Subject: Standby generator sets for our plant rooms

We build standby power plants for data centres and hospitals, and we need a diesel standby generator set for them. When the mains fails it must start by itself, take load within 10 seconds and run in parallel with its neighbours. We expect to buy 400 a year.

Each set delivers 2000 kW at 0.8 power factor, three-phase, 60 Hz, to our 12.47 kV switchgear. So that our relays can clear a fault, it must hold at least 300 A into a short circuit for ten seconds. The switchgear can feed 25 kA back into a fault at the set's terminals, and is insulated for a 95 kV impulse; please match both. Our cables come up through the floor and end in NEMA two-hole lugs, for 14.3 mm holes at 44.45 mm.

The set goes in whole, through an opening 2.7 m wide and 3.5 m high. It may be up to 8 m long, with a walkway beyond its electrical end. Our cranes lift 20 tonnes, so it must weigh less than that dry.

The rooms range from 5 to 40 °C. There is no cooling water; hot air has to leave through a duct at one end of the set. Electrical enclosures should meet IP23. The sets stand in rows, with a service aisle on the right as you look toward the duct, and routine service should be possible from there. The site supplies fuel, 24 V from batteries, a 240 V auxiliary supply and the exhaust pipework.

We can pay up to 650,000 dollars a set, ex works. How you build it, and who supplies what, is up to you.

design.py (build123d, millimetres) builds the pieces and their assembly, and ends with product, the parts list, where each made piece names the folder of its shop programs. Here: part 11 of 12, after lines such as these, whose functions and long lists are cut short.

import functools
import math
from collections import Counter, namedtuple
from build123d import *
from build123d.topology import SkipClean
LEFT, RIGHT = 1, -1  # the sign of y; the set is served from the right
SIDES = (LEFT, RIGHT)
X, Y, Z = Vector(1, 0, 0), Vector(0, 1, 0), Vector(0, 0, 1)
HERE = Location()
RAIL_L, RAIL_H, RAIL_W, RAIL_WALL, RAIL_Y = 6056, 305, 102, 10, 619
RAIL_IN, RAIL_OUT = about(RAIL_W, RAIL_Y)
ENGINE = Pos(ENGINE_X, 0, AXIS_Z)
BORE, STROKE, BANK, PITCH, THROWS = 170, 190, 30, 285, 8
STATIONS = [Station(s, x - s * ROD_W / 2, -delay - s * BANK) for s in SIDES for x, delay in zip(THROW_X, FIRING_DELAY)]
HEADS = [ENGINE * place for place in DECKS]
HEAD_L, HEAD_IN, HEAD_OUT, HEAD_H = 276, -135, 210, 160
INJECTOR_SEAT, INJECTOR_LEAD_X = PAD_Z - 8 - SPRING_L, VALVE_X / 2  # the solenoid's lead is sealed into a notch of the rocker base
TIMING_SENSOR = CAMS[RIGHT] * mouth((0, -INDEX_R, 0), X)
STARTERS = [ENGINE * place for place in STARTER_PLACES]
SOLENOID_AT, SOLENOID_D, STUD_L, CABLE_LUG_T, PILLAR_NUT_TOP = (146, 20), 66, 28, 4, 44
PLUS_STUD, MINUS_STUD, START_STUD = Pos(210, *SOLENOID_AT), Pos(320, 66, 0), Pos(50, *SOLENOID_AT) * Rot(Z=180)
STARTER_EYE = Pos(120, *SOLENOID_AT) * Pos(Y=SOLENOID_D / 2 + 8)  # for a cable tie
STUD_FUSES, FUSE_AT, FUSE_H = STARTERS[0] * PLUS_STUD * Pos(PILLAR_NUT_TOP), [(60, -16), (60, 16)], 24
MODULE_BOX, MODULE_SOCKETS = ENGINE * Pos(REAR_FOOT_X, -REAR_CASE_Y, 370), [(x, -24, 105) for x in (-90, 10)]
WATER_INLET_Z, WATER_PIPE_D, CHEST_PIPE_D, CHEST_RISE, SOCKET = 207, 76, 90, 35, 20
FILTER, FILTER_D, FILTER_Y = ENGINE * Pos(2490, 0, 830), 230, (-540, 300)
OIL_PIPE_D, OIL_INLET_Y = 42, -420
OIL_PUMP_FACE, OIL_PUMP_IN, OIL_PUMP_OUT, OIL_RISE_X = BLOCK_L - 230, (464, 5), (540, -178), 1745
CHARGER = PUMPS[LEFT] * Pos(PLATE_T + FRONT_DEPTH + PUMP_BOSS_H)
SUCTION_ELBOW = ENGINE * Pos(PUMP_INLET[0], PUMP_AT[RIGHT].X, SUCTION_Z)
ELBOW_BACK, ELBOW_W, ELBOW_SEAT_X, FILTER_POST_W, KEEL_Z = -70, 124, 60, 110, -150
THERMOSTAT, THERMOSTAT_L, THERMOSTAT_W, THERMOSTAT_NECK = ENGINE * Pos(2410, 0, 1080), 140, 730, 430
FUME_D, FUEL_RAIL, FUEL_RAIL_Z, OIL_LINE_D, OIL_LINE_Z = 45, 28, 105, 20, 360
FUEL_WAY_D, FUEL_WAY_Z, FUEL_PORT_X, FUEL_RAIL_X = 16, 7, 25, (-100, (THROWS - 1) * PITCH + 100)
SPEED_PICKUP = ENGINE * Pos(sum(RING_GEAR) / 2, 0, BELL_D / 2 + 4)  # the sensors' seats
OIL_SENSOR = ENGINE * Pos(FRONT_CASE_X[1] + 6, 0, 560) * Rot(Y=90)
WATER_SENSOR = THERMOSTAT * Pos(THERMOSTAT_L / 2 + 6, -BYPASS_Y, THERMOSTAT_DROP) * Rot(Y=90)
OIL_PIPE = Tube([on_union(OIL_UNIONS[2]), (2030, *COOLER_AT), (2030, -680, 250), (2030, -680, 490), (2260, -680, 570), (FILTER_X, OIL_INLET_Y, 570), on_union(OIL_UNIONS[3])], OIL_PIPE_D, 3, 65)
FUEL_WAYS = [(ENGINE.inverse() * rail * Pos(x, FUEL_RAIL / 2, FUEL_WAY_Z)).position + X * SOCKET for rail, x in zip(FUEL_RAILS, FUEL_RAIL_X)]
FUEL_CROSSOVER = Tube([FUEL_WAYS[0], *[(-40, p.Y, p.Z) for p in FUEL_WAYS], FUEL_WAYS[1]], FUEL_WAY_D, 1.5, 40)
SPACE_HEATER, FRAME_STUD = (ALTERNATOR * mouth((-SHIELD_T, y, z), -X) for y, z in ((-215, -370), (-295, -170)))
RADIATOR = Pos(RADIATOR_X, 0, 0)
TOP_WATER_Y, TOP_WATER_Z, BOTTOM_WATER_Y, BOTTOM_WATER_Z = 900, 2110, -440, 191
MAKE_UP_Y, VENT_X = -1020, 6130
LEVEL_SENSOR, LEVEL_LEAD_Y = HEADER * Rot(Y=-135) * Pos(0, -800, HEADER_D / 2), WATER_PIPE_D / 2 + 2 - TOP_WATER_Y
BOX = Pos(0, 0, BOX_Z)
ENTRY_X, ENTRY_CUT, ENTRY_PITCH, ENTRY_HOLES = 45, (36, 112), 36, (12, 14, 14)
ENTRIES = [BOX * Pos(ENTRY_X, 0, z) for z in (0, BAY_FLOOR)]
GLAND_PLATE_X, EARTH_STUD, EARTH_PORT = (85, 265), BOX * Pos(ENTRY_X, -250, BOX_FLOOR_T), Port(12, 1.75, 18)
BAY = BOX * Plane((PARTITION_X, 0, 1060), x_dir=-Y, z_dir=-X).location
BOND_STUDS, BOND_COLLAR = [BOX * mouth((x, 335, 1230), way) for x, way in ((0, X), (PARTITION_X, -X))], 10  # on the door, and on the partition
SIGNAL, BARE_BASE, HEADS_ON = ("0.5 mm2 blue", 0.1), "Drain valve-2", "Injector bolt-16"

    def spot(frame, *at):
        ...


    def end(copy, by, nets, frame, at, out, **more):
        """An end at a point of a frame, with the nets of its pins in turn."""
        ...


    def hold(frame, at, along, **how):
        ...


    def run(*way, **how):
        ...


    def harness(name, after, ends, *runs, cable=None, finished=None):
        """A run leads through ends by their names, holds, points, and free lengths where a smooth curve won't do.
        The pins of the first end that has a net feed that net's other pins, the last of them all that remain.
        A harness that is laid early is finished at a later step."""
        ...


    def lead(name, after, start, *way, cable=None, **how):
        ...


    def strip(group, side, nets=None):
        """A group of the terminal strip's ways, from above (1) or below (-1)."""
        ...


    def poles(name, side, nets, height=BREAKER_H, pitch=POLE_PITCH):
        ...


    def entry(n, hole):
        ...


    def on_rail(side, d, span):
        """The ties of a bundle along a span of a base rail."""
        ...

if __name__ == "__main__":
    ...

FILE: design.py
    under_breakers, by_stud, heater_ties = hold(BAY, (150, -140, 60), Y), hold(ENTRIES[0], (0, -ENTRY_PITCH, 200), Z), on_rail(RIGHT, 12, (0, 4200))
    on_riser = hold(ENGINE, (OIL_RISE_X - OIL_PIPE_D / 2 - 5.5, -OIL_PUMP_OUT[0], -190), Z, tie="Oil delivery pipe-1")
    harness("Heaters", BARE_BASE,
            {"earth": strip("earth", -1, ["PE"] * 3), "small": poles("Space heater breaker", -1, ["SPACE1", "SPACE2"]), "large": poles("Jacket heater breaker", -1, ["JACKET1", "JACKET2"]),
             "stud": end("Earth stud-1", "ring M12", ["PE"], EARTH_STUD, Z * 10, Y, row=Z), "space": end("Space heater-1", "screw", ["SPACE1", "SPACE2", "PE"], SPACE_HEATER, Z * 55, Z),
             "jacket": end("Jacket heater-1", "screw", ["JACKET1", "JACKET2", "PE"], SUCTION_ELBOW, X * (ELBOW_BACK - 70), -X)},
            *[run(name, under_breakers) for name in ("earth", "small", "large")], run(by_stud, "stud"), run(heater_ties[1], spot(HERE, 590, -400, 280), "space", cover="sleeve"),
            run(under_breakers, entry(2, 2), by_stud, entry(1, 2), *heater_ties, spot(HERE, 4520, -555, 140), spot(HERE, 4590, -545, 220), on_riser, spot(HERE, 4660, -590, 590), "jacket", cover="sleeve"),
            finished="@terminal box")

    # The alternator's frame and the door have their own earth leads
    lead("Frame earth", "Gland plate bolt-2", end("Earth stud-1", "ring M12", ["FRAME"], EARTH_STUD, Z * 14, X, row=Z), spot(BOX, 250, -170, 30),
         end("Earth stud-2", "ring M12", ["FRAME"], HERE, spot(FRAME_STUD, 0, 0, 10), -Y, row=-X))
    door_lug, wall_lug = (end(f"Bonding stud-{n}", "ring M6", ["PE"], HERE, spot(stud, 0, 0, BOND_COLLAR), Y, row=Plane(stud).z_dir) for n, stud in enumerate(BOND_STUDS, 1))
    lead("Door earth", "Controller bolt-4", wall_lug, 460, door_lug)

    # Each starter has its own pair of cables to the site's battery bank
    for name, net, stud in (("plus", "B+", PLUS_STUD), ("minus", "B-", MINUS_STUD)):
        for n, (place, out, bow) in enumerate(zip(STARTERS, (-Z, Y), ((-20, 30, -130), (-40, 150, -190))), 1):
            seat = place * stud
            lead(f"Battery {name} {n}", "Rail earth bolt-1", end(f"Starter-{n}", "ring M12", [net], seat, Vector(), out, row=X), spot(seat, *bow),
                 end(None, "open", [net], HERE, (seat.position.X + bow[0], RAIL_OUT + 60 * n, RAIL_H + 9), -Y))
    charge_ties = on_rail(LEFT, 16, (3400, RAIL_L))

    harness("Charging", BARE_BASE,
            {"charger": end("Charging alternator-1", "ring M8", ["CHARGE+", "CHARGE-"], CHARGER, (190, 0, -40), -Z, row=Y, pitch=36),
             "fuse": end("Stud fuses-1", "ring M8", ["CHARGE+"], STUD_FUSES, (FUSE_H, *FUSE_AT[0]), -Z, row=X), "minus": end("Starter-1", "ring M12", ["CHARGE-"], STARTERS[0] * MINUS_STUD, X * CABLE_LUG_T, Y, row=X)},
            run("charger", *charge_ties[::-1], cover="sleeve"), run(charge_ties[0], spot(HERE, 3150, 542, 330), "fuse"), run(charge_ties[0], spot(HERE, 3250, 542, 330), "minus"),
            finished="Rail earth bolt-1")

    # The engine module's two conduits. Those of the panel and of the left bank cross the engine on the fuel pipe.
    def on_crossover(y, side):
        return hold(ENGINE, (FUEL_CROSSOVER.route[1][0], y, FUEL_WAYS[0].Z + side * (FUEL_WAY_D / 2 + 6)), Y, tie="Fuel crossover-1")

    def module_plug(socket, kind, nets):
        return end("Engine module-1", f"{kind} {len(nets)}", nets, MODULE_BOX, MODULE_SOCKETS[socket], Z, row=X)

    def sensor_plug(copy, seat, nets):
        return end(copy, f"Deutsch {len(nets)}", nets, seat, Z * 46, Z, row=X)

    def on_water_pipe(place, along):
        return hold(place, Vector(), along, by="tape", on="Right water pipe-1", after="Right water pipe-1")

    def inline_plug(out, mates):
        return end(None, "Deutsch 2", ["LEVEL", "LEVEL_0V"], HERE, (5830, LEVEL_LEAD_Y + 8, TOP_WATER_Z), out, row=Y, mates=mates, after="Right water pipe-1")

    lower, upper = (hold(place * STARTER_EYE, Y * 5.5, Z, tie=f"Starter-{n}") for n, place in enumerate(STARTERS, 1))
    under_relay = hold(BAY, (-130, -140, 60), Y)
    harness("Engine link", BARE_BASE,
            {"engine": strip("engine", -1), "breaker": poles("Control breaker", -1, ["BAT+", "BAT-"]), "module": module_plug(0, "Deutsch", ["RUN", "0V", "CAN_H", "CAN_L"]) | {"after": "Speed pickup-1"},
             "fuse": end("Stud fuses-1", "ring M8", ["BAT+"], STUD_FUSES, (FUSE_H, *FUSE_AT[1]), Z, row=X), "minus": end("Starter-2", "ring M12", ["BAT-"], STARTERS[1] * MINUS_STUD, X * CABLE_LUG_T, -Z, row=X),
             **{f"start {n}": end(f"Starter-{n}", "ring M5", ["START"], place * START_STUD, Vector(), Z, row=X) for n, place in enumerate(STARTERS, 1)}},
            run("engine", under_relay), run("breaker", under_relay),
            run(under_relay, entry(2, 0), entry(1, 0), *on_rail(LEFT, 12, (0, 2600)), spot(HERE, 2980, 542, 330), lower, upper, cover="sleeve"),
            run(upper, spot(ENGINE, 0, 600, 460), *[on_crossover(y, -1) for y in (450, 150, -150, -450)], spot(MODULE_BOX, -15, 20, 145), spot(MODULE_BOX, -60, -18, 148), "module", cover="yellow sleeve"),
            run(lower, spot(STUD_FUSES, -30, 60, 80), "fuse"), run(lower, spot(STARTERS[1], 230, 170, -100), spot(STARTERS[1], 320, 90, -90), "minus"),
            *[run(tie, spot(place, 80, 170, 90), f"start {n}") for n, (tie, place) in enumerate(zip((lower, upper), STARTERS), 1)], finished="@terminal box")

    # The engine's harness runs along both fuel rails; its injector leads are laid before the rocker bases go on.
    engine_ends = {"speed": sensor_plug("Speed pickup-1", SPEED_PICKUP, ["SPEED+", "SPEED-"]), "oil": sensor_plug("Oil pressure sensor-1", OIL_SENSOR, ["+5V", "OIL", "OIL_0V"]),
                   "timing": sensor_plug("Timing sensor-1", TIMING_SENSOR, ["TIMING+", "TIMING-"]), "heat": sensor_plug("Coolant sensor-1", WATER_SENSOR, ["HEAT", "HEAT_0V"]), "radiator": inline_plug(-X, "Level sensor.end")}
    trunks, injector_leads = {s: [] for s in SIDES}, []
    for n, (c, head) in enumerate(zip(STATIONS, HEADS), 1):
        trunk = trunks[c.side]
        under, top = (f"Fuel rail-{SIDES.index(c.side) + 1}", 20) if trunk else ("Fuel crossover-1", FUEL_WAY_Z + FUEL_WAY_D / 2)
        trunk += [hold(head, (-c.side * PITCH / 2 + c.side * 20 * (not trunk), HEAD_OUT + FUEL_RAIL / 2, FUEL_RAIL_Z + top + 5 - 0.3 * len(trunk)), X, tie=under)]  # it thins at each head
        sealed = hold(head, (INJECTOR_LEAD_X, HEAD_OUT - 12, HEAD_H + 2.5), Y, by="glue", on=f"Cylinder head-{n}", after=HEADS_ON)
        engine_ends[f"injector {n}"] = end(f"Injector-{n}", "screw", [f"INJ{n}+", f"INJ{n}-"], head, (0, 66, HEAD_H + 24), Y, row=X, pitch=12, after=HEADS_ON)
        injector_leads += [(trunk[-1], spot(head, INJECTOR_LEAD_X - c.side * 20, HEAD_OUT + 20, HEAD_H - 6), sealed, f"injector {n}")]
    crossing = [on_crossover(y, 1) for y in (-450, -150, 150, 450)]
    by_module, by_filter = hold(MODULE_BOX, (70, -15, 225), X - Z), hold(FILTER, (-40, FILTER_Y[1] + 110, KEEL_Z - 30), Y)
    low, high = map(Vector, OIL_PIPE.route[4:6])
    over_pump = hold(ENGINE, low + (high - low) / 3 + Z * (OIL_PIPE_D / 2 + 2.3), (high - low).normalized(), tie="Oil pipe-1")
    on_keel = [hold(FILTER, at, along, by="tape", on="Oil filter housing-1") for at, along in (((0, FILTER_Y[1] + 74, KEEL_Z / 2), Z), ((0, 220, KEEL_Z - 29), Y))]
    harness("Engine", HEADS_ON, {"module": module_plug(1, "M40", [net for station in engine_ends.values() for net in station["nets"]]), **engine_ends},
            *[run(*way, cover="yellow sleeve") for way in (
                ("module", by_module, *trunks[RIGHT]), (by_module, *crossing, *trunks[LEFT], spot(HEADS[THROWS - 1], 120, HEAD_OUT + 10, 135), by_filter), *injector_leads,
                (crossing[1], spot(SPEED_PICKUP, 60, -10, 130), "speed"), (by_module, spot(ENGINE, 140, -560, 430), "timing"),
                (by_filter, on_keel[0], spot(WATER_SENSOR, 50, 60, 110), "heat"), (by_filter, on_keel[1], spot(OIL_SENSOR, -40, 60, 90), "oil"),
                (trunks[RIGHT][-1], spot(ENGINE, 2230, -640, 590), over_pump, spot(FILTER, -130, -500, -60), spot(THERMOSTAT, -70, -540, 0),
                 on_water_pipe(THERMOSTAT * Pos(0, -650, WATER_PIPE_D / 2 + 2), Y), *[on_water_pipe(Pos(x, LEVEL_LEAD_Y, TOP_WATER_Z), X) for x in (5450, 5700)], "radiator"))], finished="Speed pickup-1")
    lead("Level sensor", "Seal angle-2", sensor_plug("Level sensor-1", LEVEL_SENSOR, ["LEVEL", "LEVEL_0V"]),
         hold(HERE, (VENT_X + 60, LEVEL_LEAD_Y, TOP_WATER_Z), X, by="tape", on="Inner water pipe-2"), spot(RADIATOR, 0, LEVEL_LEAD_Y + 22, TOP_WATER_Z), inline_plug(X, "Engine.radiator"), cover="sleeve")
